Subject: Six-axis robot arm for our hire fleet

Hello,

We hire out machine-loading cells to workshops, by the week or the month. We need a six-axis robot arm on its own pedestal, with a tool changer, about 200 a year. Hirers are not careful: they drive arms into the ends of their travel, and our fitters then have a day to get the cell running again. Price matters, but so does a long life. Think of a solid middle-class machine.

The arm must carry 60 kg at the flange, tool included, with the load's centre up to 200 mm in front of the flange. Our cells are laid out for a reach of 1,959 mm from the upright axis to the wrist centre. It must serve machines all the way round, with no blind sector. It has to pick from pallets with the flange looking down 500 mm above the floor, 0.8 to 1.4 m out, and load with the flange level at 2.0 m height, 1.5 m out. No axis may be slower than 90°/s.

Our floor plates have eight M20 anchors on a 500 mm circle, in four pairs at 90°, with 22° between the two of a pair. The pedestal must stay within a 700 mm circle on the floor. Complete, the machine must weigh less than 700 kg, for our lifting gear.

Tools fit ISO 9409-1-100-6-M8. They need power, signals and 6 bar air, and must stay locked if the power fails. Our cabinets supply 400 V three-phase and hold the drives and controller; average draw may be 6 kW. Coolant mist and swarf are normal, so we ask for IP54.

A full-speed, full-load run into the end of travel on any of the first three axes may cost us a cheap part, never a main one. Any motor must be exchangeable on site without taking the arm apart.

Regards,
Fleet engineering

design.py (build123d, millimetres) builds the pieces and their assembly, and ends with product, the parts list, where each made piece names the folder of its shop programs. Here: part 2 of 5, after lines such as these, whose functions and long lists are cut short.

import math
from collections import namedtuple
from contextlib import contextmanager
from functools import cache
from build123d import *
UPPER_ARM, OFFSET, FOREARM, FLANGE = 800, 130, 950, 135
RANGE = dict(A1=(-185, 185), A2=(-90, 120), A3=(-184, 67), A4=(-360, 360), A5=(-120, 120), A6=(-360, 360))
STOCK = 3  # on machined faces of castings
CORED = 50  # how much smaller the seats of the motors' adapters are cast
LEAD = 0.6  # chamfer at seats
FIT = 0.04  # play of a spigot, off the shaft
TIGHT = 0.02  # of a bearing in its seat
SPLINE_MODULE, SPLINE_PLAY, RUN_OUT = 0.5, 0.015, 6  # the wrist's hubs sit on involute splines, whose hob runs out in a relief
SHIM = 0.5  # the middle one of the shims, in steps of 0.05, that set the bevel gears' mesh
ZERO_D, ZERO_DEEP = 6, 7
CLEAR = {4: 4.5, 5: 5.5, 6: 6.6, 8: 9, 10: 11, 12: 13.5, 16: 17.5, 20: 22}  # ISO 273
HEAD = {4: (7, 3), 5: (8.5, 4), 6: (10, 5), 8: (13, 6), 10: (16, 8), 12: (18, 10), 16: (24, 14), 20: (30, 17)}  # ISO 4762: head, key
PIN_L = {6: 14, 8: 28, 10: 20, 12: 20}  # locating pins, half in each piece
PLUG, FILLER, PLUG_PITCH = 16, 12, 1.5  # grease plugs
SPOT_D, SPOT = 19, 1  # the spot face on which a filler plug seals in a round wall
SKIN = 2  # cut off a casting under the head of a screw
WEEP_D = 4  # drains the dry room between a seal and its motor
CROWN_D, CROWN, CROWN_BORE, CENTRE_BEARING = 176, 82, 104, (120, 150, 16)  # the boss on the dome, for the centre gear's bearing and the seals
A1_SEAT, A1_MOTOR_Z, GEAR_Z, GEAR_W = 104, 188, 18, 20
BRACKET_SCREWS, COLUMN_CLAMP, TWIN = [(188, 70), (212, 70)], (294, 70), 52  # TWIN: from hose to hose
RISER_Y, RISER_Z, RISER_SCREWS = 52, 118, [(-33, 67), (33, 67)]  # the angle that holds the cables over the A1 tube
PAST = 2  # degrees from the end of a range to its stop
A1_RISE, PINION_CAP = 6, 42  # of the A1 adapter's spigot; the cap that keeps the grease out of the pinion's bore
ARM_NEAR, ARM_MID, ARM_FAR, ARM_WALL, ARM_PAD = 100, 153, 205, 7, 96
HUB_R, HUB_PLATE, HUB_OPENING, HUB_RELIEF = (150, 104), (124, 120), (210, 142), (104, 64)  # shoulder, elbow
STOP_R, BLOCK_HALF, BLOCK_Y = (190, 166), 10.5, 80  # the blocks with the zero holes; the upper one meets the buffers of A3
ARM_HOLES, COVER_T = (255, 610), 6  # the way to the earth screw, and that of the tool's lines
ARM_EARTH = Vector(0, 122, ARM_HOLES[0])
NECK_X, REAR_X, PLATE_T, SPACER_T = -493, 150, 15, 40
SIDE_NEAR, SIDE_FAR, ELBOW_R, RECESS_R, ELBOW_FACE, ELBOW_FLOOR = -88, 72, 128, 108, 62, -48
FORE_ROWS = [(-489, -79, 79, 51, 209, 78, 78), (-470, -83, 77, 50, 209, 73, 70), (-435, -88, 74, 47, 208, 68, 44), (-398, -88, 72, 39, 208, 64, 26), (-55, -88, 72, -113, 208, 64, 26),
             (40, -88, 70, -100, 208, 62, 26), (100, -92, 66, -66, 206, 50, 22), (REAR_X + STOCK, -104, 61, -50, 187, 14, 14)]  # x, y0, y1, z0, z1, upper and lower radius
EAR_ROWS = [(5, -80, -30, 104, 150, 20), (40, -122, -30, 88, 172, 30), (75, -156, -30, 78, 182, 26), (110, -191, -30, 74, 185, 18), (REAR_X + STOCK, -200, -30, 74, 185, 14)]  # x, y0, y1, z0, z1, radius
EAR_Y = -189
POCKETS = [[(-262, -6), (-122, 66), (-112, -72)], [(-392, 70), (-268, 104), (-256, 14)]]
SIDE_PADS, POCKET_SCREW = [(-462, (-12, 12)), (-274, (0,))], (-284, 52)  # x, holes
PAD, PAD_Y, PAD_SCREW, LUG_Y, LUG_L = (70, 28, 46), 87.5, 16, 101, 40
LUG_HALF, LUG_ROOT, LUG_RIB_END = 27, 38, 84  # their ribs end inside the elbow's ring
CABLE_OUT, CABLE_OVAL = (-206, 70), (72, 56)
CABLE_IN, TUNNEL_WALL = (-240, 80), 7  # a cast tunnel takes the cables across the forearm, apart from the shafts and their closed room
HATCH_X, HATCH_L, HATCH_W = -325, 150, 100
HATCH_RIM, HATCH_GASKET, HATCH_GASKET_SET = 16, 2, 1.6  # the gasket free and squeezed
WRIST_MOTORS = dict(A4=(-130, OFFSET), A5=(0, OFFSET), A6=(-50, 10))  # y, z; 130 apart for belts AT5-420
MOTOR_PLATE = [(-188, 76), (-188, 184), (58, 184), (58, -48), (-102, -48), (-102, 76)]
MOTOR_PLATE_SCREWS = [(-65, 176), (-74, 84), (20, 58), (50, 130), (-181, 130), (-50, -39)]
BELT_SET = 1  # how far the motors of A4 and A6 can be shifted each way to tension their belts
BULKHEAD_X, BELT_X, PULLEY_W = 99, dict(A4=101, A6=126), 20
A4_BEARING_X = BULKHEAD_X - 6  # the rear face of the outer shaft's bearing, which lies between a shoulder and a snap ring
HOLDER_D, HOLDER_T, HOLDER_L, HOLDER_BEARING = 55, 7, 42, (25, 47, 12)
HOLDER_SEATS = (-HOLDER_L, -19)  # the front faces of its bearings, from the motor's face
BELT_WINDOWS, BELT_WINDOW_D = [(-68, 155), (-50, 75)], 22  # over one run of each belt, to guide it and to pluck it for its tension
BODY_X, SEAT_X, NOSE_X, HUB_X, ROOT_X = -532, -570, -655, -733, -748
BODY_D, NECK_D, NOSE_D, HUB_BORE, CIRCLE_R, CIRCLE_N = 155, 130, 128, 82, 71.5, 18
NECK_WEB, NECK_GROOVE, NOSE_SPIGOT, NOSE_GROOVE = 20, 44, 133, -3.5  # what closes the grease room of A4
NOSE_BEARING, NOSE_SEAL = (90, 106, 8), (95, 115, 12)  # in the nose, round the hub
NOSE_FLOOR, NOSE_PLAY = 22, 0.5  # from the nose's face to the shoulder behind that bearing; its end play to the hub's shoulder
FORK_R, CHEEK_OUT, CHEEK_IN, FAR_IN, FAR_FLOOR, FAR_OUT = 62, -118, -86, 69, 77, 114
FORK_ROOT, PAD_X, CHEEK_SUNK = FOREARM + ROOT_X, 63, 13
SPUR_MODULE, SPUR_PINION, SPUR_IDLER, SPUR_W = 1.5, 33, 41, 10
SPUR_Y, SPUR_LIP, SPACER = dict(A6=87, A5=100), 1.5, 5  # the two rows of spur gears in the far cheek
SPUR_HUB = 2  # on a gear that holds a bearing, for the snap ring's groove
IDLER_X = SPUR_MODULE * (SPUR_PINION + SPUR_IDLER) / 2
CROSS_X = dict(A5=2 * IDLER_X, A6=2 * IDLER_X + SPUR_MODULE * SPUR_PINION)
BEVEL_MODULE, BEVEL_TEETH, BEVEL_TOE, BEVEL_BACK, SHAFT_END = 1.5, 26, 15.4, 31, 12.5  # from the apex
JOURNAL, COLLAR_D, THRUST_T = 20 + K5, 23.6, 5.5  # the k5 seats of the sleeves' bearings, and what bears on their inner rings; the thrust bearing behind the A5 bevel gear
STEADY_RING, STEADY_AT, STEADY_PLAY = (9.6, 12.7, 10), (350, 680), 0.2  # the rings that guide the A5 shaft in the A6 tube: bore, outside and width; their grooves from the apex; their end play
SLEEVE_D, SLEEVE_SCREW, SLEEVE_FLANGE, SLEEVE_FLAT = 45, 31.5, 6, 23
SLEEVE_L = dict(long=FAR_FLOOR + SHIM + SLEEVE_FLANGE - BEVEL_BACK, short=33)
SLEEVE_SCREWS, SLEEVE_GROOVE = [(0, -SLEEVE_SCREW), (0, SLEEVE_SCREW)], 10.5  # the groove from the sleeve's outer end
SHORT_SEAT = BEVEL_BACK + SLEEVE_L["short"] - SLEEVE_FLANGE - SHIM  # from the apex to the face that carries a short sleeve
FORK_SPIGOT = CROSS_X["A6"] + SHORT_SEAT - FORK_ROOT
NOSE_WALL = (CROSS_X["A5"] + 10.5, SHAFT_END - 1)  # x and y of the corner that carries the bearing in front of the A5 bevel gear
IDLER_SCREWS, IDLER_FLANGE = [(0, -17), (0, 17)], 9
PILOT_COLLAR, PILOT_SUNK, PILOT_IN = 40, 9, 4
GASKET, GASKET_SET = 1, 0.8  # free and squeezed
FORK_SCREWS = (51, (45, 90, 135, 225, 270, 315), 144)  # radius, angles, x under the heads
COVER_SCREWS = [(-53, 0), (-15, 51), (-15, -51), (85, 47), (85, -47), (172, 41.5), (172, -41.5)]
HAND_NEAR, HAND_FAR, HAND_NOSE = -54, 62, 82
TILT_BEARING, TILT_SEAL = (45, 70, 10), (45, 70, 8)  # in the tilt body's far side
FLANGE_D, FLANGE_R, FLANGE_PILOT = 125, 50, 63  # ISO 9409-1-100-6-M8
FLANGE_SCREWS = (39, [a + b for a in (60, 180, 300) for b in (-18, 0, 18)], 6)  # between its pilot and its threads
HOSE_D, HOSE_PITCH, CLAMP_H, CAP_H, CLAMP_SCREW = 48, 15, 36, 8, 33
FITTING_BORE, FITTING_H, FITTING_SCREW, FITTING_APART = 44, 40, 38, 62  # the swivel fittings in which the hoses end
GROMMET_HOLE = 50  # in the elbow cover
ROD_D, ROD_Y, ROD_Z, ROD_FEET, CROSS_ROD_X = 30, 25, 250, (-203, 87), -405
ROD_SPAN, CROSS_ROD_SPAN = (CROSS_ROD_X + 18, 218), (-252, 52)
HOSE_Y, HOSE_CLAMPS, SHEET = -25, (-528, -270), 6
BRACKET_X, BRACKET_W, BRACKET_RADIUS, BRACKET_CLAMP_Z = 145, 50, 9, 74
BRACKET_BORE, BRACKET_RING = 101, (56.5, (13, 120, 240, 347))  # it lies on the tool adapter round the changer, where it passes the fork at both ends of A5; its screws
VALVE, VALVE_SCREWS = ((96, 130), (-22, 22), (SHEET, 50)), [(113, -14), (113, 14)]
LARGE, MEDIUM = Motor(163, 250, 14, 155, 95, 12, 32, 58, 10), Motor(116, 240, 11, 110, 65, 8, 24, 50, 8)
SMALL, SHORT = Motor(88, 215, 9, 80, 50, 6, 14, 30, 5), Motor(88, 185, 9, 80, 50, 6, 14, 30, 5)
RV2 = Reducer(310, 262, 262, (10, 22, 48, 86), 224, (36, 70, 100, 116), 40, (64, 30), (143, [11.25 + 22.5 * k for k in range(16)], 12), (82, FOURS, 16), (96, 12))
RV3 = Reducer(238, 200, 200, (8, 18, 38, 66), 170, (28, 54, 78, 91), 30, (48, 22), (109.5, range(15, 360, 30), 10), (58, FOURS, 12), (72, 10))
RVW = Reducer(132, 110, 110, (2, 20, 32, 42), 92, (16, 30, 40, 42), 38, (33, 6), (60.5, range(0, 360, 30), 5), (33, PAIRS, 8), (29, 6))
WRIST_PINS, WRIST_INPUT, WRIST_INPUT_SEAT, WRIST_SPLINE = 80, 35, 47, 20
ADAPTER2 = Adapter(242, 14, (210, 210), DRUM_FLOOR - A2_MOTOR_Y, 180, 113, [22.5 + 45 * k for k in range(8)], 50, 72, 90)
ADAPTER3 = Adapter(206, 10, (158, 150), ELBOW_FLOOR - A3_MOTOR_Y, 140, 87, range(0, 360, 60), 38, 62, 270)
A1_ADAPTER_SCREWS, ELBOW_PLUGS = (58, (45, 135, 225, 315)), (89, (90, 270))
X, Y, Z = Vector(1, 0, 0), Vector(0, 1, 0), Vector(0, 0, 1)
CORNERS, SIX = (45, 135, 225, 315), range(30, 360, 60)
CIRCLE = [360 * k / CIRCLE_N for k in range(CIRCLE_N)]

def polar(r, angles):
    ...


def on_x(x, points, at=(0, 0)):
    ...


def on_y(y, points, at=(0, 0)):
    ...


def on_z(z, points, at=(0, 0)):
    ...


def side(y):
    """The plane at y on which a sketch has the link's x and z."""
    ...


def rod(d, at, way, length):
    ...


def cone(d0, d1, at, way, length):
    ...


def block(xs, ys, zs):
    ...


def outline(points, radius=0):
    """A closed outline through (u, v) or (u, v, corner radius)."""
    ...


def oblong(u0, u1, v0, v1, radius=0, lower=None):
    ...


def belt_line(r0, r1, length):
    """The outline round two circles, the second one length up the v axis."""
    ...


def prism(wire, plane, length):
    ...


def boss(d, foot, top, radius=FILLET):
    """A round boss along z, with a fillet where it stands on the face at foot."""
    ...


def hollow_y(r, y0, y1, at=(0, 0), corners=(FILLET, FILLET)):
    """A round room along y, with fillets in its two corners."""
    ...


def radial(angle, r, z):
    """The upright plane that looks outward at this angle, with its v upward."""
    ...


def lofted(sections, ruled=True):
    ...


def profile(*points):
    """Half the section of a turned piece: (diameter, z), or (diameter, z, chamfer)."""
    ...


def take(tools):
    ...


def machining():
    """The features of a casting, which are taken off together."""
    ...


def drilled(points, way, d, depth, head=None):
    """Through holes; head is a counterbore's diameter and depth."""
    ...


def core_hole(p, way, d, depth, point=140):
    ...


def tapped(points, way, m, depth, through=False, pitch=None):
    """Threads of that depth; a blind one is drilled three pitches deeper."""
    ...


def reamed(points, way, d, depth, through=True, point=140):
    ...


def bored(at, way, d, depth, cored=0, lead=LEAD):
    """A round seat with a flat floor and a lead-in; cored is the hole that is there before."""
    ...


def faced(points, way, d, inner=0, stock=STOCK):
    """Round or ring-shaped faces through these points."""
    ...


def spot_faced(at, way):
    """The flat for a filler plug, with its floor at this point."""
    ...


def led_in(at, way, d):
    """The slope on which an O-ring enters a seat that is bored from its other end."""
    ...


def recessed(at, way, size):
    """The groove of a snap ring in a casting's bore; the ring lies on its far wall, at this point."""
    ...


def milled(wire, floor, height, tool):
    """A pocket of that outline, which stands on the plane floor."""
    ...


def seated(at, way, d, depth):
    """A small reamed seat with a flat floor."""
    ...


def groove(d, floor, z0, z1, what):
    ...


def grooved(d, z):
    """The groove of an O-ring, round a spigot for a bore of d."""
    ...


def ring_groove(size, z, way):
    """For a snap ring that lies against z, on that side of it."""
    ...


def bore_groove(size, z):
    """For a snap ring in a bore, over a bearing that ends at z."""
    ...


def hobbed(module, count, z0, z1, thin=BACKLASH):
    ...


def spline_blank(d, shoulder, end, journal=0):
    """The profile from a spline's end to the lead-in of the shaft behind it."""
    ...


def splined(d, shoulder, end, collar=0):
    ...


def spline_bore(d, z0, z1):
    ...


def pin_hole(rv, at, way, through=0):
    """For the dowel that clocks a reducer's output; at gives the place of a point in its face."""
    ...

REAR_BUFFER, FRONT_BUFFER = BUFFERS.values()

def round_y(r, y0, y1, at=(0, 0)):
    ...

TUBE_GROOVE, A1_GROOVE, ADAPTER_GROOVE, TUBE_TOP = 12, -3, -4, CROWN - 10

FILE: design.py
def make_a1_adapter():
    h = A1_MOTOR_Z - A1_SEAT
    with BuildPart() as adapter:
        revolve(profile((80, -A1_RISE, LEAD), (90 - FIT, -A1_RISE, LEAD), (90 - FIT, 0), (148, 0, 1), (148, 14), (212, h - 38), (212, h, 1.5), (LARGE.pilot, h, LEAD), (LARGE.pilot, h - 5), (140, h - 5), (140, 28),
                        (72, 28, LEAD), (72, 20), (60, 20), (60, 12), (74, 12), (74, 10), (80, 10)), Axis.Z)
        grooved(90, A1_GROOVE)
        drilled(on_z(28, polar(*A1_ADAPTER_SCREWS)), -Z, CLEAR[10], 28)
        tapped(on_z(h, polar(LARGE.circle, CORNERS)), -Z, LARGE.screw, 25)
        drilled([Vector(0, 80, 20)], Vector(0, -1, 1).normalized(), WEEP_D, 17)
    return adapter.part


def motor_adapter(a, motor):
    with BuildPart() as adapter:
        revolve(profile((a.seal, -8, LEAD), (a.spigot - 2.5 * FIT, -8, LEAD), (a.spigot - 2.5 * FIT, 0), (a.d, 0, 0.5), (a.d, a.t, 0.5), (a.body[0], a.t), (a.body[1], a.h, 1), (motor.pilot, a.h, LEAD), (motor.pilot, a.h - 5),
                        (motor.pilot - 12, a.h - 5), (motor.pilot - 12, 12), (a.hub + 6, 12), (a.hub + 6, 0), (a.seal, 0)), Axis.Z)
        grooved(a.spigot, ADAPTER_GROOVE)
        drilled(on_z(a.t, polar(a.circle, a.angles)), -Z, CLEAR[8], a.t)
        tapped(on_z(a.h, polar(motor.circle, CORNERS)), -Z, motor.screw, 2.1 * motor.screw)
        weep = radial(a.weep, a.body[0] / 2, 20)
        drilled([weep.origin], -weep.z_dir, WEEP_D, (a.body[0] - motor.pilot) / 2 + 7)
        if a is ADAPTER3:
            drilled(on_z(a.t, polar(*ELBOW_PLUGS)), -Z, 18, a.t)
    return adapter.part


def make_a2_adapter():
    return motor_adapter(ADAPTER2, LARGE)


def make_a3_adapter():
    return motor_adapter(ADAPTER3, MEDIUM)


def make_column_bracket():
    (x, y), apart = COLUMN_CLAMP, TWIN / 2 + CLAMP_SCREW
    with BuildPart() as bracket:
        extrude(Face(oblong(176, x + apart + 12, y - 15, y + 15, 6)), amount=PLATE_T)
        drilled(on_z(PLATE_T, BRACKET_SCREWS), -Z, CLEAR[6], PLATE_T)
        tapped(on_z(PLATE_T, [(x - apart, y), (x + apart, y)]), -Z, 6, PLATE_T, True)
    return bracket.part


RISER_ANGLE = (30, 50, 5, 90)  # foot, upright, wall, length


def make_riser_bracket():  # x runs along its foot, y up its upright
    foot, upright, wall, length = RISER_ANGLE
    with BuildPart() as bracket:
        with BuildSketch(Plane.XY.offset(-length / 2)):
            Polygon((0, 0), (foot, 0), (foot, wall), (wall, wall), (wall, upright), (0, upright), align=None)
        extrude(amount=length)
        drilled([Vector(y - RISER_Y, wall, x) for x, y in RISER_SCREWS], -Y, CLEAR[6], wall)
        tapped([Vector(0, RISER_Z - CROWN, z) for z in (-CLAMP_SCREW, CLAMP_SCREW)], X, 6, wall, True)
    return bracket.part


# ---------------------------------------------------------------- upper arm
HUBS = [(0, 0), (0, UPPER_ARM)]
STOP_BLOCKS = [STOP_R[0], UPPER_ARM - STOP_R[1]]
ARM_RIB, ARM_RIM = 8, 10  # thickness of its ribs, and of the rims under its covers
ARM_RIBS = [(1, REAR_BUFFER.along + v) for v in (-14, 14)] + [(-1, FRONT_BUFFER.along + v) for v in (-18, 10, 38)]  # flank and place


def arm_body(wall):
    """A tapered beam with chamfered edges; rows are y and how far the outline stands in at shoulder and elbow."""
    rows = [(ARM_NEAR + 3 + wall, 38, 25), (ARM_NEAR + 29 + wall / 2, 0.6, 0.6), (ARM_MID, 0, 0), (ARM_FAR - 22 - wall / 2, 0.7, 0.7), (ARM_FAR - wall, 22, 16)]
    return lofted([(side(y), belt_line(HUB_R[0] - a - wall, HUB_R[1] - b - wall, UPPER_ARM)) for y, a, b in rows])


@cache
def arm_skin():
    with BuildPart() as skin:
        add(arm_body(0))
        add([cone(rv.carrier + 16, rv.carrier + 20, (0, ARM_PAD - STOCK, z), Y, 34) for rv, (_, z) in zip((RV2, RV3), HUBS)])
        add([lofted([(side(y), oblong(-half, half, z - half, z + half, 3)) for y, half in ((ARM_NEAR + 5, BLOCK_HALF + 1.5), (BLOCK_Y, BLOCK_HALF))]) for z in STOP_BLOCKS])
        take([cone(d + 8, d, (0, ARM_PAD - STOCK, z), Y, 14) for d, (_, z) in zip(HUB_RELIEF, HUBS)])
    return skin.part


def fitting_screws(at=(0, 0)):
    return [(at[0], at[1] + way * FITTING_SCREW) for way in (-1, 1)]


@cache
def arm_casting():
    floor = ARM_NEAR + 3 + ARM_WALL
    solid = [(Pos(0, 0, z) * Rot(X=-90)) * boss(rv.carrier + 8, floor, plate + STOCK) for rv, plate, (_, z) in zip((RV2, RV3), HUB_PLATE, HUBS)]
    solid += [round_y(rv.carrier / 2 + 4, 90, floor, at) for rv, at in zip((RV2, RV3), HUBS)]
    solid += [round_y(d / 2 + 13, ARM_FAR - ARM_RIM, ARM_FAR, at) for d, at in zip(HUB_OPENING, HUBS)]
    # ribs behind the places that meet the buffers
    solid += [prism(oblong(*sorted((way * 82, way * 160)), along - ARM_RIB / 2, along + ARM_RIB / 2, 3), side(ARM_FAR), ARM_FAR - ARM_NEAR) for way, along in ARM_RIBS]
    solid += [prism(oblong(-14, 14, STOP_BLOCKS[1] - 16, UPPER_ARM - 70, 8), side(HUB_PLATE[1]), HUB_PLATE[1] - ARM_NEAR)]
    with BuildPart() as casting:
        add(arm_skin())
        take(arm_body(ARM_WALL).cut(*solid, cone(24, 30, ARM_EARTH + Y * STOCK, -Y, 18)))
        take([round_y(d / 2, ARM_FAR - 20, ARM_FAR + 1, at) for d, at in zip(HUB_OPENING, HUBS)])
        take([round_y(FITTING_BORE / 2, ARM_FAR - 14, ARM_FAR + 1, (0, z)) for z in ARM_HOLES])
    return casting.part


def make_upper_arm():
    with BuildPart() as arm:
        add(arm_casting())
        with machining():
            for rv, plate, opening, at, relief in zip((RV2, RV3), HUB_PLATE, HUB_OPENING, HUBS, HUB_RELIEF):
                r, angles, m = rv.out_screws
                drilled(on_y(plate + STOCK, polar(relief / 2 - 12, (0, 180)), at), -Y, 9, plate - ARM_NEAR)  # they hold it while it is machined
                faced(on_y(ARM_PAD, [at]), Y, rv.carrier + 24, relief)
                bored(on_y(ARM_PAD, [at])[0], Y, rv.carrier, ARM_NEAR - ARM_PAD, relief)
                drilled(on_y(plate + STOCK, polar(r, angles), at), -Y, CLEAR[m], plate + STOCK - ARM_NEAR, (HEAD[m][0] + 2, STOCK))
                tapped(on_y(ARM_FAR, polar(opening / 2 + 7, SIX), at), -Y, 5, ARM_RIM, True)
                pin_hole(rv, lambda p: on_y(ARM_NEAR, p, at), Y)
            tapped(on_y(ARM_FAR, fitting_screws((0, ARM_HOLES[1]))), -Y, 6, ARM_WALL, True)
            faced([ARM_EARTH], -Y, 32)  # bare metal for the earth terminal
            tapped([ARM_EARTH], -Y, 6, 11)
            reamed(on_y(BLOCK_Y, [(0, z) for z in STOP_BLOCKS]), Y, ZERO_D, ZERO_DEEP, False)
    return arm.part


COVER_FITTINGS = [[(FITTING_APART / 2, 0), (-FITTING_APART / 2, 0)], [(0, 0)]]  # at the axes, where a hose's length doesn't change: shoulder, elbow


def round_cover(opening, fittings, hole):
    with BuildPart() as cover:
        with BuildSketch():
            Circle(opening / 2 + 14)
            with Locations(polar(opening / 2 + 7, SIX)):
                Circle(CLEAR[5] / 2, mode=Mode.SUBTRACT)
            with Locations(fittings):
                Circle(hole / 2, mode=Mode.SUBTRACT)
        extrude(amount=COVER_T)
        tapped(on_z(COVER_T, [p for at in fittings for p in fitting_screws(at)]), -Z, 6, COVER_T, True)
    return cover.part


def make_shoulder_cover():
    return round_cover(HUB_OPENING[0], COVER_FITTINGS[0], FITTING_BORE)


def make_elbow_cover():
    return round_cover(HUB_OPENING[1], COVER_FITTINGS[1], GROMMET_HOLE)


# ---------------------------------------------------------------- forearm
def stop_face(angle, way):
    """The seat of the buffer that the upper arm's block meets just past this angle, turning that way."""
    outward, ahead = on_y(0, polar(1, (angle + way * PAST, angle + way * (PAST + 90))))
    return Plane(Y * PAD_Y + outward * STOP_R[1] + ahead * (BLOCK_HALF + PAD[2]), x_dir=outward, z_dir=-ahead)


def lug_plane(stop, y):
    """The plane at y on which a sketch runs along a buffer's seat, and back from it."""
    return Plane(stop.origin + Y * (y - PAD_Y), x_dir=Y.cross(stop.z_dir), z_dir=Y)


def lug(stop):
    """With the rib inside the wall that feeds it and takes its load to the elbow's ring."""
    root = lug_plane(stop, LUG_ROOT)
    end = (LUG_RIB_END - STOP_R[1]) * root.x_dir.dot(stop.x_dir)
    rib = oblong(min(end, -LUG_HALF), max(end, LUG_HALF), 0, LUG_L, 3)
    return prism(oblong(-LUG_HALF, LUG_HALF, 0, LUG_L, 3), root, LUG_Y - LUG_ROOT) + prism(rib, root, SIDE_FAR - 2 - LUG_ROOT)


A3_STOPS = [stop_face(270 - end, way) for end, way in zip(RANGE["A3"], (1, -1))]
PAD_SCREWS = [(-PAD_SCREW, 0), (PAD_SCREW, 0)]
BELLY = (Vector(FORE_ROWS[4][0], 0, FORE_ROWS[4][3]) - Vector(FORE_ROWS[3][0], 0, FORE_ROWS[3][3])).normalized()
HATCH = Plane(Vector(FORE_ROWS[3][0], (SIDE_NEAR + SIDE_FAR) / 2, FORE_ROWS[3][3]) + BELLY * ((HATCH_X - FORE_ROWS[3][0]) / BELLY.X), x_dir=BELLY, z_dir=Y.cross(BELLY))
HATCH_SCREWS = [(u * (HATCH_L / 2 - 8), v * (HATCH_W / 2 - 8)) for u in (-1, 1) for v in (-1, 1)]
FOOT_Z = ROD_Z - 40


def channel(to, x):
    """The room for a belt, from the forearm's axis to a motor."""
    way = Vector(0, to[0], to[1] - OFFSET)
    return prism(belt_line(34, 34, way.length), Plane((x, 0, OFFSET), x_dir=way.cross(X), z_dir=X), REAR_X + 10 - x)


def tunnel(wall):
    """The cables' way from the far side to the oval in the near one; without a wall, its room, which flares at the oval."""
    long, high = (size / 2 + wall for size in CABLE_OVAL)
    far = FITTING_BORE / 2 + wall
    rows = [(CABLE_IN, SIDE_FAR + 1, far + 1, far), (CABLE_IN, SIDE_FAR - 10, far + 1, far), (CABLE_OUT, SIDE_NEAR + 4, long, high), (CABLE_OUT, SIDE_NEAR - 1, long + 4, high + 4)]
    return lofted([(Plane((x, y, z), x_dir=X, z_dir=-Y), Wire(Edge.make_ellipse(u, v))) for (x, z), y, u, v in rows])


def hatch_opening():
    return oblong(HATCH_RIM - HATCH_L / 2, HATCH_L / 2 - HATCH_RIM, HATCH_RIM - HATCH_W / 2, HATCH_W / 2 - HATCH_RIM, 12)


@cache
def forearm_casting():
    room = [(-478, -58, 58, 72, 188, 57, 57), (-435, -74, 65, 57, 200, 58, 40), (-398, -76, 65, 48, 201, 56, 20), (-132, -76, 65, -70, 201, 56, 20), (-20, -76, 63, 20, 201, 56, 20), (A4_BEARING_X - 16, -76, 58, 60, 198, 46, 20)]
    sections = lambda rows: [(Plane.YZ.offset(x), oblong(*row)) for x, *row in rows]
    elbow = outline([(0, SIDE_NEAR - 4), (ELBOW_R, SIDE_NEAR - 4, 14), (ELBOW_R, SIDE_FAR + 3, 4), (0, SIDE_FAR + 3)])
    drum = [round_y(RECESS_R + 9, -100, ELBOW_FLOOR + 18), round_y(RV3.body / 2 + 9, -100, 40), round_y(ELBOW_R + 2, 28, 100)]
    with BuildPart() as casting:
        add(lofted(sections(FORE_ROWS)))
        add(lofted(sections(EAR_ROWS), False) - block((0, 200), (-250, EAR_Y), (0, 250)))
        add(rod(160, (NECK_X - STOCK, 0, OFFSET), X, 13))
        revolve(Face(elbow), Axis.Y)
        add([lofted([(Plane.XY.offset(z), oblong(x - half, x + half, ROD_Y - 41 - grow, ROD_Y + 41, 8)) for z, half, grow in ((150, 18, 4), (FOOT_Z, 14, 0))]) for x in ROD_FEET])
        add([lofted([(side(y), oblong(x + holes[0] - half - 4, x + holes[-1] + half + 4, OFFSET - half, OFFSET + half, half - 0.5)) for y, half in ((-72, 13), (SIDE_NEAR - 2, 10))]) for x, holes in SIDE_PADS])
        lugs = [lug(stop) for stop in A3_STOPS]
        add(lugs)
        keep = lugs + [rod(22, (x, ROD_Y - 32, 184), Z, 30) for x in ROD_FEET]
        take(lofted(sections(room)).cut(*drum, *keep, tunnel(TUNNEL_WALL)))
        take([rod(116, (NECK_X - 10, 0, OFFSET), X, 40), channel(WRIST_MOTORS["A4"], BULKHEAD_X), channel(WRIST_MOTORS["A6"], BELT_X["A6"] - 2), rod(40, (70, 0, OFFSET), X, 40)])
        take(cone(52, 60, (BULKHEAD_X - 3, *WRIST_MOTORS["A4"]), X, 4))  # room before the A4 motor's pulley
        take([hollow_y(RECESS_R, -130, ELBOW_FLOOR - STOCK, corners=(0, 3.5)), round_y(RV3.body / 2 - STOCK, ELBOW_FLOOR + 18, 90), round_y((ADAPTER3.spigot - CORED) / 2, -60, 0)])
        take([tunnel(0), prism(hatch_opening(), HATCH.offset(-14), 20)])
        for corners in POCKETS:
            middle = [sum(p[k] for p in corners) / 3 for k in (0, 1)]
            floor = [(middle[0] + (u - middle[0]) * 0.72, middle[1] + (v - middle[1]) * 0.72) for u, v in corners]
            take(lofted([(side(SIDE_NEAR - 1), outline(corners, 14)), (side(SIDE_NEAR + 6), outline(floor, 8))]) - round_y(ELBOW_R + 2, -100, 0))
    return casting.part


def make_forearm():
    front, rear = Vector(NECK_X, 0, OFFSET), Vector(BULKHEAD_X, 0, OFFSET)
    with BuildPart() as forearm:
        add(forearm_casting())
        with machining():
            drilled(on_x(BULKHEAD_X, [(-36, 20), (-46, 2)], (0, OFFSET)), -X, 6.6, BULKHEAD_X - A4_BEARING_X + 16)  # they hold it while it is machined, and vent the belts' room
            faced([front], X, 166, 110)
            bored(front, X, 122, 6, 110)
            tapped(on_x(NECK_X, polar(CIRCLE_R, CIRCLE), (0, OFFSET)), X, 6, 14)
            milled(outline([(-196, 68), (-196, 194), (68, 194), (68, -57), (-111, -57), (-111, 68)], 11), Plane.YZ.offset(REAR_X), STOCK + 1, 20)
            bored(rear, -X, 52 - TIGHT, BULKHEAD_X - A4_BEARING_X + 12, 36)
            bored((A4_BEARING_X - 12, 0, OFFSET), -X, 44, 5, 36, 0)
            recessed(Vector(A4_BEARING_X, 0, OFFSET), -X, 52)
            tapped(on_x(REAR_X, MOTOR_PLATE_SCREWS), -X, 6, 15)
            tips = on_x(REAR_X, polar(SMALL.circle, CORNERS), WRIST_MOTORS["A4"])  # room under the A4 motor's screws
            drilled(tips, -X, CLEAR[6], 2)
            take([s for p in tips for s in core_hole(p, -X, CLEAR[6], 3)[1:]])
            bored((0, SIDE_FAR + 3, 0), -Y, RV3.d + 4, SIDE_FAR + 3 - ELBOW_FACE, RV3.body - 10)
            bored((0, ELBOW_FACE, 0), -Y, RV3.body, 34, RV3.body - 2 * STOCK)
            bored((0, ELBOW_FLOOR + 18, 0), -Y, ADAPTER3.spigot, 22, ADAPTER3.spigot - CORED, 0)
            tapped(on_y(ELBOW_FACE, polar(*RV3.case_screws[:2])), -Y, 10, 23)
            for stop in A3_STOPS:
                milled(oblong(-LUG_HALF - 9, LUG_HALF + 9, LUG_L - SKIN, LUG_L + 18, 9), lug_plane(stop, PAD_Y - 8), LUG_Y - PAD_Y + 9, 16)  # the seat of the screws' heads
                drilled([stop.from_local_coords(p) for p in PAD_SCREWS], -stop.z_dir, CLEAR[6], LUG_L)
            reamed(on_z(-ELBOW_R, [(0, 44), (0, 64)]), Z, ZERO_D, ZERO_DEEP, False)
            tapped(on_y(SIDE_FAR, fitting_screws(CABLE_IN)), -Y, 6, 7, True)
            tapped(on_y(SIDE_NEAR + 6, [POCKET_SCREW]), Y, 5, 6, True)
            faced([(0, ELBOW_FLOOR, 0)], Y, ADAPTER3.d + 2, ADAPTER3.spigot - 4)
            led_in((0, ELBOW_FLOOR, 0), Y, ADAPTER3.spigot)
            tapped(on_y(ELBOW_FLOOR, polar(ADAPTER3.circle, ADAPTER3.angles)), Y, 8, 18, True)
            tapped(on_y(ELBOW_FLOOR, polar(*ELBOW_PLUGS)), Y, FILLER, 18, True, PLUG_PITCH)
            tapped(on_y(SIDE_NEAR - 2, [(x + u, OFFSET) for x, holes in SIDE_PADS for u in holes]), Y, 8, 8)
            tapped(on_z(FOOT_Z, [(x, ROD_Y + y) for x in ROD_FEET for y in (-32, 32)]), -Z, 8, 15)
            tapped([HATCH.from_local_coords(p) for p in HATCH_SCREWS], -HATCH.z_dir, 5, 12, True)
    return forearm.part


def make_hatch_cover():
    with BuildPart() as cover:
        with BuildSketch():
            RectangleRounded(HATCH_L, HATCH_W, 8)
            with Locations(HATCH_SCREWS):
                Circle(CLEAR[5] / 2, mode=Mode.SUBTRACT)
        extrude(amount=3)
    return cover.part


def make_hatch_gasket():
    with BuildPart() as gasket:
        with BuildSketch():
            RectangleRounded(HATCH_L, HATCH_W, 8)
            add(Face(hatch_opening()), mode=Mode.SUBTRACT)
            with Locations(HATCH_SCREWS):
                Circle(CLEAR[5] / 2, mode=Mode.SUBTRACT)
        extrude(amount=HATCH_GASKET)
    return gasket.part

def make_motor_plate():
    with BuildPart() as plate:
        extrude(Face(outline(MOTOR_PLATE, 12)), amount=PLATE_T, dir=Z)
        drilled(on_z(PLATE_T, MOTOR_PLATE_SCREWS), -Z, CLEAR[6], PLATE_T, (11, 7))
        for axis, at in WRIST_MOTORS.items():
            belted = axis in BELT_X  # these motors float on screws one size under their holes
            sunk, half = HOLDER_T if axis == "A4" else 4, SMALL.side / 2 + 2.5
            if axis == "A4":
                milled(oblong(-half, half, -half, half, 8.5), Plane((*at, PLATE_T - sunk)), sunk, 16)
            else:
                bored((*at, PLATE_T), -Z, SMALL.pilot + 2 * BELT_SET * belted, sunk)
            bored((*at, PLATE_T - sunk), -Z, 58 if belted else 27, PLATE_T - sunk + 0.5, lead=0)
            thick = PLATE_T - sunk * (axis == "A4")
            tapped(on_z(thick, polar(SMALL.circle, CORNERS), at), -Z, SMALL.screw - belted, thick, True)
        bored((*WRIST_MOTORS["A5"], 0), Z, 30, 8, 27)  # its bearing floats here
        for at in BELT_WINDOWS:
            bored((*at, PLATE_T), -Z, BELT_WINDOW_D, PLATE_T + 0.5, lead=0)
    return plate.part


def make_pulley_holder():  # z runs from the motor's face
    (_, seat, width), (front, rear), half = HOLDER_BEARING, HOLDER_SEATS, SMALL.side / 2
    with BuildPart() as holder:
        revolve(profile((seat, front, LEAD), (HOLDER_D, front, 1), (HOLDER_D, -HOLDER_T), (116, -HOLDER_T, 0.5), (116, 0, 0.5), (SMALL.pilot, 0, LEAD), (SMALL.pilot, -3.5), (seat, -3.5, LEAD),
                        (seat, rear), (seat - 5, rear), (seat - 5, front + width), (seat, front + width)), Axis.Z)
        for angle in range(0, 360, 90):
            milled(oblong(half, half + 18, -46, 46, 6.5).rotate(Axis.Z, angle), Plane.XY.offset(-HOLDER_T - 1), HOLDER_T + 1, 12)
        drilled(on_z(0, polar(SMALL.circle, CORNERS)), -Z, CLEAR[6], HOLDER_T)
    return holder.part


COUPLING_SUNK, COUPLING_SCREW = 5, 28  # how far the coupling reaches into the motor plate


def make_a5_spacer():
    with BuildPart() as spacer:
        revolve(profile((56, -3, 0.5), (SMALL.pilot - FIT, -3, LEAD), (SMALL.pilot - FIT, 0), (114, 0, 0.5), (114, SPACER_T, 0.5), (SMALL.pilot, SPACER_T, LEAD), (SMALL.pilot, SPACER_T - 4), (56, SPACER_T - 4)), Axis.Z)
        drilled(on_z(SPACER_T, polar(SMALL.circle, CORNERS)), -Z, CLEAR[6], SPACER_T)
    return spacer.part


# ---------------------------------------------------------------- wrist; z of a shaft runs from the apex of its bevel gear
A4_OUT_X = SEAT_X - RVW.case[2]
APEX_X = {axis: x - FOREARM for axis, x in CROSS_X.items()}
PLUG_IN = RVW.case[3] - WRIST_SPLINE - 2  # how far a spline reaches into a reducer
A5_REAR = REAR_X + 22 - APEX_X["A5"]
A6_NOSE = CROSS_X["A5"] + BEVEL_BACK + THRUST_T + SHIM - CROSS_X["A6"]
A5_INPUT = (CHEEK_IN + RVW.case[3] - PLUG_IN, SPUR_Y["A5"] + SPUR_W + 2.5)
A6_REDUCER = HAND_NOSE + RVW.case[2] - RVW.case[3]
GEAR_END = SPUR_Y["A6"] + SPUR_W  # of the cross shaft
INPUT_BEARING = (SPUR_Y["A6"] + SPUR_LIP, SPUR_Y["A6"] + SPUR_LIP + 8)  # the faces of the A5 input shaft's bearing, in the cross shaft
PINION_TIP = SPUR_MODULE * (SPUR_PINION + 2)


def bevel_seat(d, end=SHAFT_END):
    splined(d, BEVEL_BACK, end)
    ring_groove(d - 1, BEVEL_TOE, -1)


def make_a4_shaft():  # located by its bearing at the rear, it slides in the reducer; z is the forearm's x
    front, rear = A4_OUT_X + RVW.case[3] - PLUG_IN, BELT_X["A4"] + PULLEY_W + 3
    with BuildPart() as shaft:
        revolve(profile((22, front), *spline_blank(28, front + PLUG_IN + RUN_OUT, front), *spline_blank(28, A4_BEARING_X, rear)[::-1], (22, rear)), Axis.Z)
        splined(28, front + PLUG_IN + RUN_OUT, front)
        splined(28, A4_BEARING_X, rear)
        ring_groove(28, A4_BEARING_X - 12, -1)
        ring_groove(27, BELT_X["A4"] + PULLEY_W, 1)
    return shaft.part


def make_a5_shaft():  # located at its bevel gear, it slides in the motor's coupling
    step, (floor, _, wide) = NOSE_WALL[0] - CROSS_X["A5"], STEADY_RING
    grooves = [p for z in STEADY_AT for p in ((10, z), (floor, z), (floor, z + wide + STEADY_PLAY), (10, z + wide + STEADY_PLAY))]
    with BuildPart() as shaft:
        revolve(profile((0, step - 6), (7, step - 6, 0.5), (7, step), *spline_blank(10, BEVEL_BACK, step), *grooves, *spline_blank(10, A5_REAR - 20, A5_REAR)[::-1], (0, A5_REAR)), Axis.Z)
        bevel_seat(10, step)
        splined(10, A5_REAR - 20, A5_REAR)
    return shaft.part


def make_a6_shaft():  # located at its bevel gear; its nose backs the A5 bevel gear
    pulley, journal, rear = (x - APEX_X["A6"] for x in (BELT_X["A6"], REAR_X, REAR_X + 7.5))
    with BuildPart() as shaft:
        revolve(profile((13, A6_NOSE + 13), (14, A6_NOSE + 13), (14, A6_NOSE, 0.3), (17, A6_NOSE, 0.3), (17, SHAFT_END), *spline_blank(20, BEVEL_BACK, SHAFT_END, JOURNAL), *spline_blank(20, pulley, journal, JOURNAL)[::-1],
                        (17 - FIT, journal), (17 - FIT, rear, 0.5), (13, rear, 0.5)), Axis.Z)
        bevel_seat(20)
        ring_groove(20, BEVEL_BACK + SLEEVE_L["short"], 1)
        splined(20, pulley, journal)
        ring_groove(19, pulley + PULLEY_W, 1)
    return shaft.part


def make_cross_shaft():
    collar, gear, hub, (floor, top) = BEVEL_BACK + SLEEVE_L["long"], SPUR_Y["A6"], GEAR_END + SPUR_HUB, INPUT_BEARING
    with BuildPart() as shaft:
        revolve(profile((13, SHAFT_END), *spline_blank(20, BEVEL_BACK, SHAFT_END, JOURNAL), (JOURNAL, collar), (COLLAR_D, collar), (COLLAR_D, collar + 1), (34, collar + 1), (34, gear), (PINION_TIP, gear, 0.4), (PINION_TIP, GEAR_END, 0.4),
                        (36, GEAR_END), (36, hub, 0.4), (28 - TIGHT / 2, hub, 0.3), (28 - TIGHT / 2, floor), (19, floor), (19, gear), (13, gear)), Axis.Z)
        bevel_seat(20)
        bore_groove(28, top)
        hobbed(SPUR_MODULE, SPUR_PINION, gear, GEAR_END)
    return shaft.part


def make_pinion_shaft():
    collar, gear = SPUR_Y["A6"] + SPUR_LIP + 7, SPUR_Y["A5"]
    with BuildPart() as shaft:
        revolve(profile((0, SHAFT_END), *spline_blank(20, BEVEL_BACK, SHAFT_END, JOURNAL), (JOURNAL, collar), (COLLAR_D, collar), (COLLAR_D, gear), (PINION_TIP, gear, 0.4), (PINION_TIP, gear + SPUR_W, 0.4), (0, gear + SPUR_W)), Axis.Z)
        bevel_seat(20)
        hobbed(SPUR_MODULE, SPUR_PINION, gear, gear + SPUR_W)
    return shaft.part


def make_a5_input_shaft():  # it plugs into the reducer
    front, rear = A5_INPUT
    with BuildPart() as shaft:
        revolve(profile((0, front), *spline_blank(12, front + PLUG_IN + RUN_OUT, front), *spline_blank(12, INPUT_BEARING[1], rear)[::-1], (0, rear)), Axis.Z)
        splined(12, front + PLUG_IN + RUN_OUT, front)
        splined(12, INPUT_BEARING[1], rear)
        ring_groove(12, INPUT_BEARING[0], -1)
        ring_groove(11, SPUR_Y["A5"] + SPUR_W, 1)
    return shaft.part


def make_a6_input_shaft():  # it plugs into the reducer
    collar, shoulder, end = BEVEL_BACK + SLEEVE_L["short"], A6_REDUCER - RUN_OUT, A6_REDUCER + PLUG_IN
    with BuildPart() as shaft:
        revolve(profile((0, SHAFT_END), *spline_blank(20, BEVEL_BACK, SHAFT_END, JOURNAL), (JOURNAL, collar), (COLLAR_D, collar), (COLLAR_D, shoulder), *spline_blank(12, shoulder, end)[1::-1], (0, end)), Axis.Z)
        bevel_seat(20)
        splined(12, shoulder, end, COLLAR_D)
    return shaft.part


NOSE_PLUG_Z, NOSE_PLUG_ANGLE, NOSE_PAD = 47, 215, (-NOSE_D / 2 + 1.5, (40, 51))  # the pad's x, and z of its holes
NECK_PLUG = (Vector(NECK_D / 2 - SPOT, 0, NECK_WEB + 8), X)  # on the far side
NOSE_PLUG = (Vector(*polar(NOSE_D / 2 - SPOT, [NOSE_PLUG_ANGLE])[0], NOSE_PLUG_Z), Vector(polar(1, [NOSE_PLUG_ANGLE])[0]))


def make_a4_neck():
    length, web = NECK_X - SEAT_X - 10, NECK_WEB
    with BuildPart() as neck:
        revolve(profile((41, web - 9), (RVW.spigot, web - 9), (RVW.spigot, -5, 0.5), (122 - 2 * FIT, -5, LEAD), (122 - 2 * FIT, 0), (158, 0, 0.5), (158, 8, 1), (NECK_D, 8), (NECK_D, length, LEAD), (RVW.spigot, length, 0.5),
                        (RVW.spigot, web), (WRIST_INPUT_SEAT, web, LEAD), (WRIST_INPUT_SEAT, web - 7), (41, web - 7)), Axis.Z)
        grooved(NECK_D, NECK_GROOVE)
        drilled(on_z(8, polar(CIRCLE_R, CIRCLE)), -Z, CLEAR[6], 8)
        tapped(on_z(length, polar(*RVW.case_screws[:2])), -Z, 5, 15)
        spot_faced(NECK_PLUG[0], -NECK_PLUG[1])
        tapped([NECK_PLUG[0]], -NECK_PLUG[1], FILLER, 11, True, PLUG_PITCH)
    return neck.part


def make_a4_housing():
    length, seat = BODY_X - NOSE_X, BODY_X - SEAT_X
    with BuildPart() as housing:
        revolve(profile((NECK_D + FIT, 0, LEAD), (BODY_D, 0, 3), (BODY_D, length, 0.5), (NOSE_SPIGOT, length, LEAD), (NOSE_SPIGOT, seat), (RVW.spigot, seat, LEAD), (RVW.spigot, seat - 10), (NECK_D + FIT, seat - 10)), Axis.Z)
        drilled(on_z(seat - 10, polar(*RVW.case_screws[:2])), Z, CLEAR[5], 10)
        tapped(on_z(length, polar(CIRCLE_R, CIRCLE)), -Z, 6, 14)
    return housing.part


def make_a4_nose():
    length, (_, seat, _), (_, seal, deep) = NOSE_X - HUB_X, NOSE_BEARING, NOSE_SEAL
    floor = length - NOSE_FLOOR
    with BuildPart() as nose:
        revolve(profile((seat - 5, -7, 0.5), (NOSE_SPIGOT - 2 * FIT, -7, LEAD), (NOSE_SPIGOT - 2 * FIT, 0), (BODY_D, 0, 0.5), (BODY_D, 5), (NOSE_D, 38), (NOSE_D, length, 1), (seal, length, LEAD), (seal, length - deep),
                        (seat, length - deep, LEAD), (seat, floor), (seat - 5, floor)), Axis.Z)
        grooved(NOSE_SPIGOT, NOSE_GROOVE)
        drilled(on_z(38, polar(CIRCLE_R, CIRCLE)), -Z, CLEAR[6], 38, (12, 30))
        milled(oblong(-20, 20, 30, 64, 6.5), Plane((NOSE_PAD[0], 0, 0), x_dir=-Y, z_dir=-X), 7, 12)
        reamed(on_x(NOSE_PAD[0], [(0, z) for z in NOSE_PAD[1]]), X, ZERO_D, ZERO_DEEP, False)
        spot_faced(NOSE_PLUG[0], -NOSE_PLUG[1])
        tapped([NOSE_PLUG[0]], -NOSE_PLUG[1], FILLER, 13, True, PLUG_PITCH)
    return nose.part


HUB_FLOOR, HUB_PIN = 13, (-FORK_SCREWS[0], 0)


def make_a4_hub():
    length, (journal, _, width), track = A4_OUT_X - ROOT_X, NOSE_BEARING, NOSE_SEAL[0]
    shoulder = A4_OUT_X - HUB_X - NOSE_FLOOR + width + NOSE_PLAY
    with BuildPart() as hub:
        revolve(profile((24, 11), (26, 11), (26, -4, 0.5), (RVW.bore - FIT, -4, LEAD), (RVW.bore - FIT, 0), (88, 0, 1), (88, length - 40), (journal, length - 38), (journal, shoulder), (track - 2, shoulder), (track, shoulder + 2),
                        (track, length - 14), (NOSE_D - 2, length - 14, 1), (NOSE_D - 2, length, 1), (HUB_BORE, length, LEAD), (HUB_BORE, HUB_FLOOR), (24, HUB_FLOOR)), Axis.Z)
        groove(NOSE_D - 2, track - 2, length - 17, length - 14, "relief for the taps")
        drilled(on_z(0, polar(*RVW.out_screws[:2])), Z, CLEAR[8], HUB_FLOOR)
        pin_hole(RVW, lambda p: on_z(0, p), Z)
        tapped(on_z(length, polar(*FORK_SCREWS[:2])), -Z, 8, 14, True)
        reamed(on_z(length, [HUB_PIN]), -Z, 6, PIN_L[6] / 2 + 1, False)
    return hub.part


def fork_section(x, near, far):
    """The fork across its axis; near and far say how far each half has gone from the cheeks' chamfered oblong to the root's circle."""
    r, chamfered = FORK_R, [(FAR_OUT - 3, 0), (FAR_OUT - 3, 56), (FAR_OUT - 6, 59), (FAR_OUT - 9, FORK_R), (0, FORK_R), (CHEEK_OUT + 8, FORK_R), (CHEEK_OUT + 4, 52.5), (CHEEK_OUT, 43), (CHEEK_OUT, 0)]
    half = [Vector(x, *p) + (Vector(x, *q) - Vector(x, *p)) * (far if k < 4 else near) for k, (p, q) in enumerate(zip(chamfered, polar(r, (0, 25, 37, 49, 90, 131, 150, 168, 180))))]
    ring = half[1:] + [Vector(p.X, p.Y, -p.Z) for p in half[7:0:-1]] + half[:2]
    straight = lambda a, b, c: (b - a).cross(c - a).length < 1e-6
    return Wire([Edge.make_line(t[0], t[2]) if straight(*t) else Edge.make_three_point_arc(*t) for t in (ring[k:k + 3] for k in range(0, 16, 2))])


def gear_case(inset):
    r, half, end = FORK_R - 4 - inset, 45 - inset, FORK_ROOT - 5 - inset * 0.8
    corner = outline([(0, -r), (end, -half, 20 - inset), (end, half, 20 - inset), (0, r)])
    return Wire([*[e for e in corner.edges() if e.center().X > 1], Edge.make_three_point_arc((0, r), (-r, 0), (0, -r))])


FORK_ZERO = Vector(FORK_ROOT - 13, -80, 0)
FORK_PLUGS = [(Vector(28, 94, FORK_R), 18), (Vector(158, -18, 64), 42)]  # the grease goes in at the bevel gears and out past the spur gears; place and wall


@cache
def fork_casting():
    cheeks, bend = 105, 160
    with BuildPart() as casting:
        revolve(Face(fork_section(0, 0, 0)) & block((-1, 1), (-200, 200), (-100, 0)), Axis.Y, 180)
        extrude(Face(fork_section(0, 0, 0)), amount=cheeks, dir=X)
        add(Solid.make_loft([fork_section(cheeks, 0, 0), fork_section(bend, 0.62, 0), fork_section(FORK_ROOT - 8, 1, 1), fork_section(FORK_ROOT + STOCK, 1, 1)], True))
        add(rod(HUB_BORE + 2 * STOCK, (FORK_ROOT, 0, 0), X, FORK_SPIGOT + STOCK))
        add(prism(gear_case(0), side(FAR_OUT + STOCK), FAR_OUT + STOCK - 30))
        add(prism(outline([(PAD_X - 26, 0), (PAD_X, -42), (PAD_X + 26, 0), (PAD_X, 42)], 13), side(CHEEK_OUT + 1), 3 + STOCK))  # pad for a measuring target
        add(block((165, FORK_ROOT - 4), (FORK_ZERO.Y, -55), (-10, 10)))  # zero block
        throat = prism(outline([(-80, CHEEK_IN - 2, 0), (116, CHEEK_IN - 2, 32), (116, FAR_IN, 32), (-80, FAR_IN, 0)]), Plane.XY.offset(-80), 160)
        take(throat - prism(outline([(80, 0, 30), (132, -90), (132, 90)]), side(100), 200) - cone(110, 100 - 2 * STOCK, (0, CHEEK_IN - 5, 0), Y, 5 + STOCK))
        # the rooms of the spur gears, the shafts and the bevel gears
        take([prism(gear_case(10 + STOCK), side(FAR_OUT + 10), FAR_OUT + 10 - FAR_FLOOR - STOCK), round_y(RVW.bore / 2 - STOCK, -130, -70), round_y(SLEEVE_D / 2 - STOCK, 60, 90)])
        take([rod(38, (NOSE_WALL[0] + STOCK, 0, 0), X, 120), prism(oblong(NOSE_WALL[0] + 5, 174, -66, 8, 12), Plane.XY.offset(-24), 48)])
        take([round_y(SLEEVE_D / 2 - STOCK, NOSE_WALL[1] + STOCK, 90, (x, 0)) for x in CROSS_X.values()])
    return casting.part


def make_fork():
    r, angles, head = FORK_SCREWS
    root, spigot, cheek = Vector(FORK_ROOT, 0, 0), Vector(FORK_ROOT + FORK_SPIGOT, 0, 0), CHEEK_IN - CHEEK_OUT + STOCK
    with BuildPart() as fork:
        add(fork_casting())
        with machining():
            milled(oblong(-66, 66, -66, FORK_ROOT + 2, 11), Plane((0, FAR_OUT, 0), x_dir=Z, z_dir=Y), STOCK + 1, 20)
            milled(gear_case(10).mirror(Plane.XZ), Plane((0, FAR_FLOOR, 0), x_dir=X, z_dir=Y), FAR_OUT - FAR_FLOOR, 16)
            for x, depth in ((0, FAR_FLOOR - FAR_IN + 1), *((x, FAR_FLOOR - NOSE_WALL[1]) for x in CROSS_X.values())):
                bored((x, FAR_FLOOR, 0), -Y, SLEEVE_D, depth)
            tapped(on_y(FAR_FLOOR, SLEEVE_SCREWS) + on_y(FAR_FLOOR, IDLER_SCREWS, (IDLER_X, 0)), -Y, 5, FAR_FLOOR - FAR_IN, True)
            tapped([p for x in CROSS_X.values() for p in on_y(FAR_FLOOR, SLEEVE_SCREWS, (x, 0))], -Y, 5, 10)
            seated(Vector(IDLER_X, FAR_FLOOR, 0), -Y, 12, 5.5)
            tapped(on_y(FAR_OUT, COVER_SCREWS), -Y, 4, 11)
            milled(oblong(PAD_X - 32, PAD_X + 32, -42, 42, 9), side(CHEEK_OUT - 2), STOCK + 1, 16)
            bored((0, CHEEK_OUT, 0), Y, RVW.bore, cheek + 1)
            bored((0, CHEEK_OUT, 0), Y, PILOT_COLLAR, PILOT_SUNK, RVW.bore - 2 * STOCK)
            drilled(on_y(CHEEK_OUT, polar(*RVW.out_screws[:2])), Y, CLEAR[8], cheek, (19, CHEEK_SUNK))
            pin_hole(RVW, lambda p: on_y(CHEEK_OUT, p), Y, cheek)
            tapped(on_y(CHEEK_OUT - 2, [(PAD_X, -20), (PAD_X, 20)]), Y, 6, 10)
            tapped(on_y(CHEEK_OUT - 2, [(PAD_X + x, 0) for x in (-18, -9, 9, 18)]), Y, 4, 6)
            for at in (Vector(PAD_X, CHEEK_OUT - 2, 0), FORK_ZERO):
                reamed([at], Y, ZERO_D, ZERO_DEEP, False)
            faced([spigot], -X, 92)
            faced([root], -X, 2 * FORK_R + 6, HUB_BORE - FIT, FORK_SPIGOT)
            bored(spigot, -X, 44, spigot.X - NOSE_WALL[0], lead=0)
            seated(Vector(NOSE_WALL[0], 0, 0), -X, 19, 6 + 2 * SHIM)
            bored(spigot, -X, SLEEVE_D, SHORT_SEAT - BEVEL_BACK + 1, 44)
            tapped(on_x(spigot.X, SLEEVE_SCREWS), -X, 5, 10)
            reamed(on_x(FORK_ROOT, [HUB_PIN]), -X, 6, PIN_L[6] / 2 + 1, False)
            milled(oblong(-64, 64, CHEEK_IN, CHEEK_IN + 24, 11), Plane((52, 0, 0), x_dir=Z, z_dir=-X), 104, 20)
            drilled(on_x(92, polar(r, angles)), X, CLEAR[8], FORK_ROOT - 92, (14, head - 92))
            for at, wall in FORK_PLUGS:
                drilled([at], -Z, 8, wall)
                tapped([at], -Z, PLUG, 14, pitch=PLUG_PITCH)
    return fork.part


def make_fork_cover():
    with BuildPart() as cover:
        with BuildSketch():
            add(Face(gear_case(0)))
            with Locations(COVER_SCREWS):
                Circle(CLEAR[4] / 2, mode=Mode.SUBTRACT)
        extrude(amount=3, dir=Z)
    return cover.part


def make_fork_gasket():
    with BuildPart() as gasket:
        with BuildSketch():
            add(Face(gear_case(0)))
            add(Face(gear_case(10)), mode=Mode.SUBTRACT)
            with Locations(COVER_SCREWS):
                Circle(CLEAR[4] / 2, mode=Mode.SUBTRACT)
        extrude(amount=GASKET, dir=Z)
    return gasket.part


def make_pilot():  # it centres the A5 reducer in the fork, and is drawn out by its thread
    length = CHEEK_IN - CHEEK_OUT - PILOT_SUNK + PILOT_IN
    with BuildPart() as pilot:
        revolve(profile((0, -4), (PILOT_COLLAR - 0.2, -4, 0.5), (PILOT_COLLAR - 0.2, 0), (RVW.bore - FIT, 0), (RVW.bore - FIT, length, LEAD), (0, length)), Axis.Z)
        tapped([Vector(0, 0, -4)], Z, 8, 12)
    return pilot.part


def bearing_sleeve(length):
    seat, bore = length - SLEEVE_FLANGE, 32
    with BuildPart() as sleeve:
        revolve(profile((bore, 0, 0.5), (SLEEVE_D - TIGHT, 0, LEAD), (SLEEVE_D - TIGHT, seat), (72, seat, 0.5), (72, length, 0.5), (bore, length, 0.5), (bore, length - 7), (28, length - 7), (28, 7), (bore, 7)), Axis.Z)
        grooved(SLEEVE_D, length - SLEEVE_GROOVE)
        for x in (-SLEEVE_FLAT - 18, SLEEVE_FLAT):
            milled(oblong(x, x + 18, -36, 36, 6.5), Plane.XY.offset(seat - 1), SLEEVE_FLANGE + 1, 12)
        drilled(on_z(length, SLEEVE_SCREWS), -Z, CLEAR[5], SLEEVE_FLANGE)
    return sleeve.part


def make_long_sleeve():
    return bearing_sleeve(SLEEVE_L["long"])


def make_short_sleeve():
    return bearing_sleeve(SLEEVE_L["short"])


def make_input_gear():
    hub = INPUT_BEARING[1] - SPUR_Y["A5"]
    with BuildPart() as gear:
        revolve(profile((9.4, hub, 1.2), (16, hub, 0.4), (16, 0), (PINION_TIP, 0, 0.4), (PINION_TIP, SPUR_W, 0.4), (9.4, SPUR_W)), Axis.Z)
        hobbed(SPUR_MODULE, SPUR_PINION, 0, SPUR_W)
        take(spline_bore(12, hub, SPUR_W))
    return gear.part


def loose_gear(count, seat, width):  # on a ball bearing, which lies between its lip and a snap ring
    tip, bore, hub = SPUR_MODULE * (count + 2), seat - TIGHT / 2, SPUR_W + SPUR_HUB
    with BuildPart() as gear:
        revolve(profile((seat - 3, 0), (tip, 0, 0.4), (tip, SPUR_W, 0.4), (seat + 8, SPUR_W), (seat + 8, hub, 0.4), (bore, hub, 0.3), (bore, SPUR_LIP), (seat - 3, SPUR_LIP)), Axis.Z)
        bore_groove(seat, SPUR_LIP + width)
        hobbed(SPUR_MODULE, count, 0, SPUR_W)
    return gear.part


def make_idler_gear():
    return loose_gear(SPUR_IDLER, 28, 8)


def make_transfer_gear():
    return loose_gear(SPUR_PINION, 32, 7)


def make_idler_pin():
    collar, top = (y + SPUR_LIP - FAR_FLOOR for y in (SPUR_Y["A6"], SPUR_Y["A5"] + 8))
    with BuildPart() as pin:
        revolve(profile((0, -4.5), (12 - FIT, -4.5, 0.5), (12 - FIT, 0), (46, 0, 0.5), (46, IDLER_FLANGE, 0.5), (16, IDLER_FLANGE), (16, collar), (12, collar), (12, top + 3, 0.5), (0, top + 3)), Axis.Z)
        ring_groove(12, top, 1)
        drilled(on_z(IDLER_FLANGE, IDLER_SCREWS), -Z, CLEAR[5], IDLER_FLANGE, (10, 5))
    return pin.part


A5_CASE_ANGLES = [a for a in RVW.case_screws[1] if a != 180]  # none toward the nose
TILT_SEAT = TILT_BEARING[2] + TILT_SEAL[2]
TILT_ZERO = Vector(7.5 - HAND_NOSE, -74, 0)


@cache
def tilt_skin():
    barrel = outline([(0, HAND_NEAR - STOCK), (66, HAND_NEAR - STOCK), (66, HAND_NEAR + 19, 6), (57, HAND_NEAR + 30, 10), (57, HAND_FAR - 2, 14), (38, HAND_FAR + STOCK), (0, HAND_FAR + STOCK)])
    nose = outline([(0, 0), (0, 44), (-36, 52), (18 - HAND_NOSE, 66, 10), (-HAND_NOSE - STOCK, 66), (-HAND_NOSE - STOCK, 0)])
    with BuildPart() as skin:
        revolve(Face(barrel), Axis.Y)
        revolve(Face(nose), Axis.X)
        add(lofted([(Plane.XY.offset(z), oblong(TILT_ZERO.X - 7 + e, TILT_ZERO.X + 7 - e, TILT_ZERO.Y + e, -50)) for z, e in ((-10, 0.4), (0, 0), (10, 0.4))]))  # zero block of A5 and A6
    return skin.part


@cache
def tilt_casting():
    with BuildPart() as casting:
        add(tilt_skin())
        take(round_y(47, -70, 40) - cone(66, 56, (-50, 0, 0), X, 17))  # the boss of the A6 input's sleeve
        take([round_y(22, 0, 80), rod(94, (-100, 0, 0), X, 26), rod(72, (-80, 0, 0), X, 80 - SHORT_SEAT - STOCK), rod(SLEEVE_D - 2 * STOCK, (-70, 0, 0), X, 70)])
    return casting.part


TILT_PLUGS = [(Vector(0, 10, 0) + way * 57, way) for way in on_y(0, polar(1, (0, -55)))]


def make_tilt_body():
    r, angles, m = RVW.case_screws
    near, nose, far, seat = Vector(0, HAND_NEAR, 0), Vector(-HAND_NOSE, 0, 0), Vector(0, HAND_FAR, 0), Vector(-SHORT_SEAT, 0, 0)
    with BuildPart() as body:
        add(tilt_casting())
        faced([near], Y, RVW.d + 2, 90, HAND_NEAR - TILT_ZERO.Y + STOCK)
        faced([nose], X, RVW.d + 4, 90)
        bored(near, Y, RVW.spigot, 11, 90)
        bored(nose, X, RVW.spigot, 11, 68)
        bored(nose + X * 11, X, 78, HAND_NOSE - 11 - SHORT_SEAT, 36, 0)
        bored(seat, X, SLEEVE_D, SHORT_SEAT - BEVEL_BACK, 36)
        tapped(on_x(seat.X, SLEEVE_SCREWS), X, 5, 10)
        drilled(on_x(seat.X, [(-SLEEVE_SCREW, 0), (SLEEVE_SCREW, 0)]), X, 8, 26)  # for the grease
        tapped(on_y(HAND_NEAR, polar(r, A5_CASE_ANGLES)), Y, m, 15)
        tapped(on_x(-HAND_NOSE, polar(r, angles)), X, m, 10)
        faced([far], -Y, 108, 40)
        bored(far, -Y, TILT_BEARING[1], TILT_SEAT, 40)
        bored(far - Y * TILT_SEAT, -Y, TILT_BEARING[1] - 8, 5, 40, 0)
        reamed([TILT_ZERO], Y, ZERO_D, ZERO_DEEP, False)
        for at, way in TILT_PLUGS:
            tapped([at], -way, PLUG, 10, True, PLUG_PITCH)
    return body.part


FLANGE_T = FLANGE - HAND_NOSE - RVW.case[2]


def make_tool_flange():
    with BuildPart() as flange:
        revolve(profile((0, -FLANGE_T - 4), (RVW.bore - FIT, -FLANGE_T - 4, LEAD), (RVW.bore - FIT, -FLANGE_T), (FLANGE_D - FIT, -FLANGE_T, 1), (FLANGE_D - FIT, 0, 1), (FLANGE_PILOT, 0, LEAD), (FLANGE_PILOT, -7), (0, -7)), Axis.Z)
        drilled(on_z(0, polar(*FLANGE_SCREWS[:2])), -Z, CLEAR[6], FLANGE_T, (11, FLANGE_T - 12))
        tapped(on_z(0, polar(FLANGE_R, SIX)), -Z, 8, 14.5)
        reamed(on_z(0, [(FLANGE_R, 0)]), -Z, 8, PIN_L[8] / 2 + 1, False)
        pin_hole(RVW, lambda p: on_z(-FLANGE_T, p), Z)
    return flange.part


# ---------------------------------------------------------------- tool and hose guide
ADAPTER_T, CHANGER_R, CHANGER_PIN_AT = 22, 36, 30
CHANGER_PIN = polar(CHANGER_R, [CHANGER_PIN_AT])


def make_hose_bracket():
    inner = BRACKET_X - SHEET
    bent = outline([(40, 0), (BRACKET_X, 0, BRACKET_RADIUS + SHEET), (BRACKET_X, BRACKET_CLAMP_Z), (inner, BRACKET_CLAMP_Z), (inner, SHEET, BRACKET_RADIUS), (40, SHEET)])
    with BuildPart() as bracket:
        add(rod(126, (0, 0, 0), Z, SHEET))
        add(prism(bent, side(BRACKET_W / 2), BRACKET_W))
        add(prism(oblong(-45, 45, BRACKET_CLAMP_Z - 19, BRACKET_CLAMP_Z + 25, 6), Plane.YZ.offset(inner), SHEET))
        take(rod(BRACKET_BORE, (0, 0, 0), Z, SHEET))
        drilled(on_z(SHEET, polar(*BRACKET_RING)), -Z, CLEAR[5], SHEET)
        tapped(on_x(BRACKET_X, [(-CLAMP_SCREW, BRACKET_CLAMP_Z), (CLAMP_SCREW, BRACKET_CLAMP_Z)]), -X, 6, SHEET, True)
        tapped(on_z(SHEET, VALVE_SCREWS), -Z, 4, SHEET, True)
    return bracket.part


def make_tool_adapter():
    with BuildPart() as adapter:
        revolve(profile((40, -5, 0.5), (FLANGE_PILOT - FIT, -5, LEAD), (FLANGE_PILOT - FIT, 0), (124, 0, 0.5), (124, ADAPTER_T, 0.5), (50, ADAPTER_T, LEAD), (50, ADAPTER_T - 5), (40, ADAPTER_T - 5)), Axis.Z)
        drilled(on_z(ADAPTER_T, polar(FLANGE_R, SIX)), -Z, CLEAR[8], ADAPTER_T, (14, 9))
        tapped(on_z(ADAPTER_T, polar(CHANGER_R, range(0, 360, 60))), -Z, 6, 13)
        tapped(on_z(ADAPTER_T, polar(*BRACKET_RING)), -Z, 5, 12)
        reamed(on_z(ADAPTER_T, [(FLANGE_R, 0)]), -Z, 8, ADAPTER_T)
        reamed(on_z(ADAPTER_T, CHANGER_PIN), -Z, 6, PIN_L[6] / 2 + 1, False)
    return adapter.part


def plain_rod(span):
    with BuildPart() as bar:
        with BuildSketch():
            Circle(ROD_D / 2)
        extrude(amount=span[1] - span[0])
    return bar.part


def make_guide_rod():
    return plain_rod(ROD_SPAN)


def make_cross_rod():
    return plain_rod(CROSS_ROD_SPAN)


def make_guide_plate():
    with BuildPart() as plate:
        extrude(Face(oblong(HOSE_CLAMPS[0] - 16, HOSE_CLAMPS[1] + 22, -45, 45, 6)), amount=SHEET)
        drilled(on_z(SHEET, [(CROSS_ROD_X + x, 0) for x in (-24, 24)]), -Z, CLEAR[6], SHEET)
        tapped(on_z(SHEET, [(x, y) for x in HOSE_CLAMPS for y in (-CLAMP_SCREW, CLAMP_SCREW)]), -Z, 6, SHEET, True)
    return plate.part


# ---------------------------------------------------------------- bought pieces
def lathe(*points):
    return Solid.revolve(Plane.XZ * Face(Wire.make_polygon([(d / 2, z) for d, z in points])), 360, Axis.Z)


def ring(bore, d, z0, z1):
    return lathe((bore, z0), (d, z0), (d, z1), (bore, z1))


def hexagon(across, z0, z1):
    return prism(outline(polar(across / math.sqrt(3), SIX)), Plane.XY.offset(z0), z1 - z0)
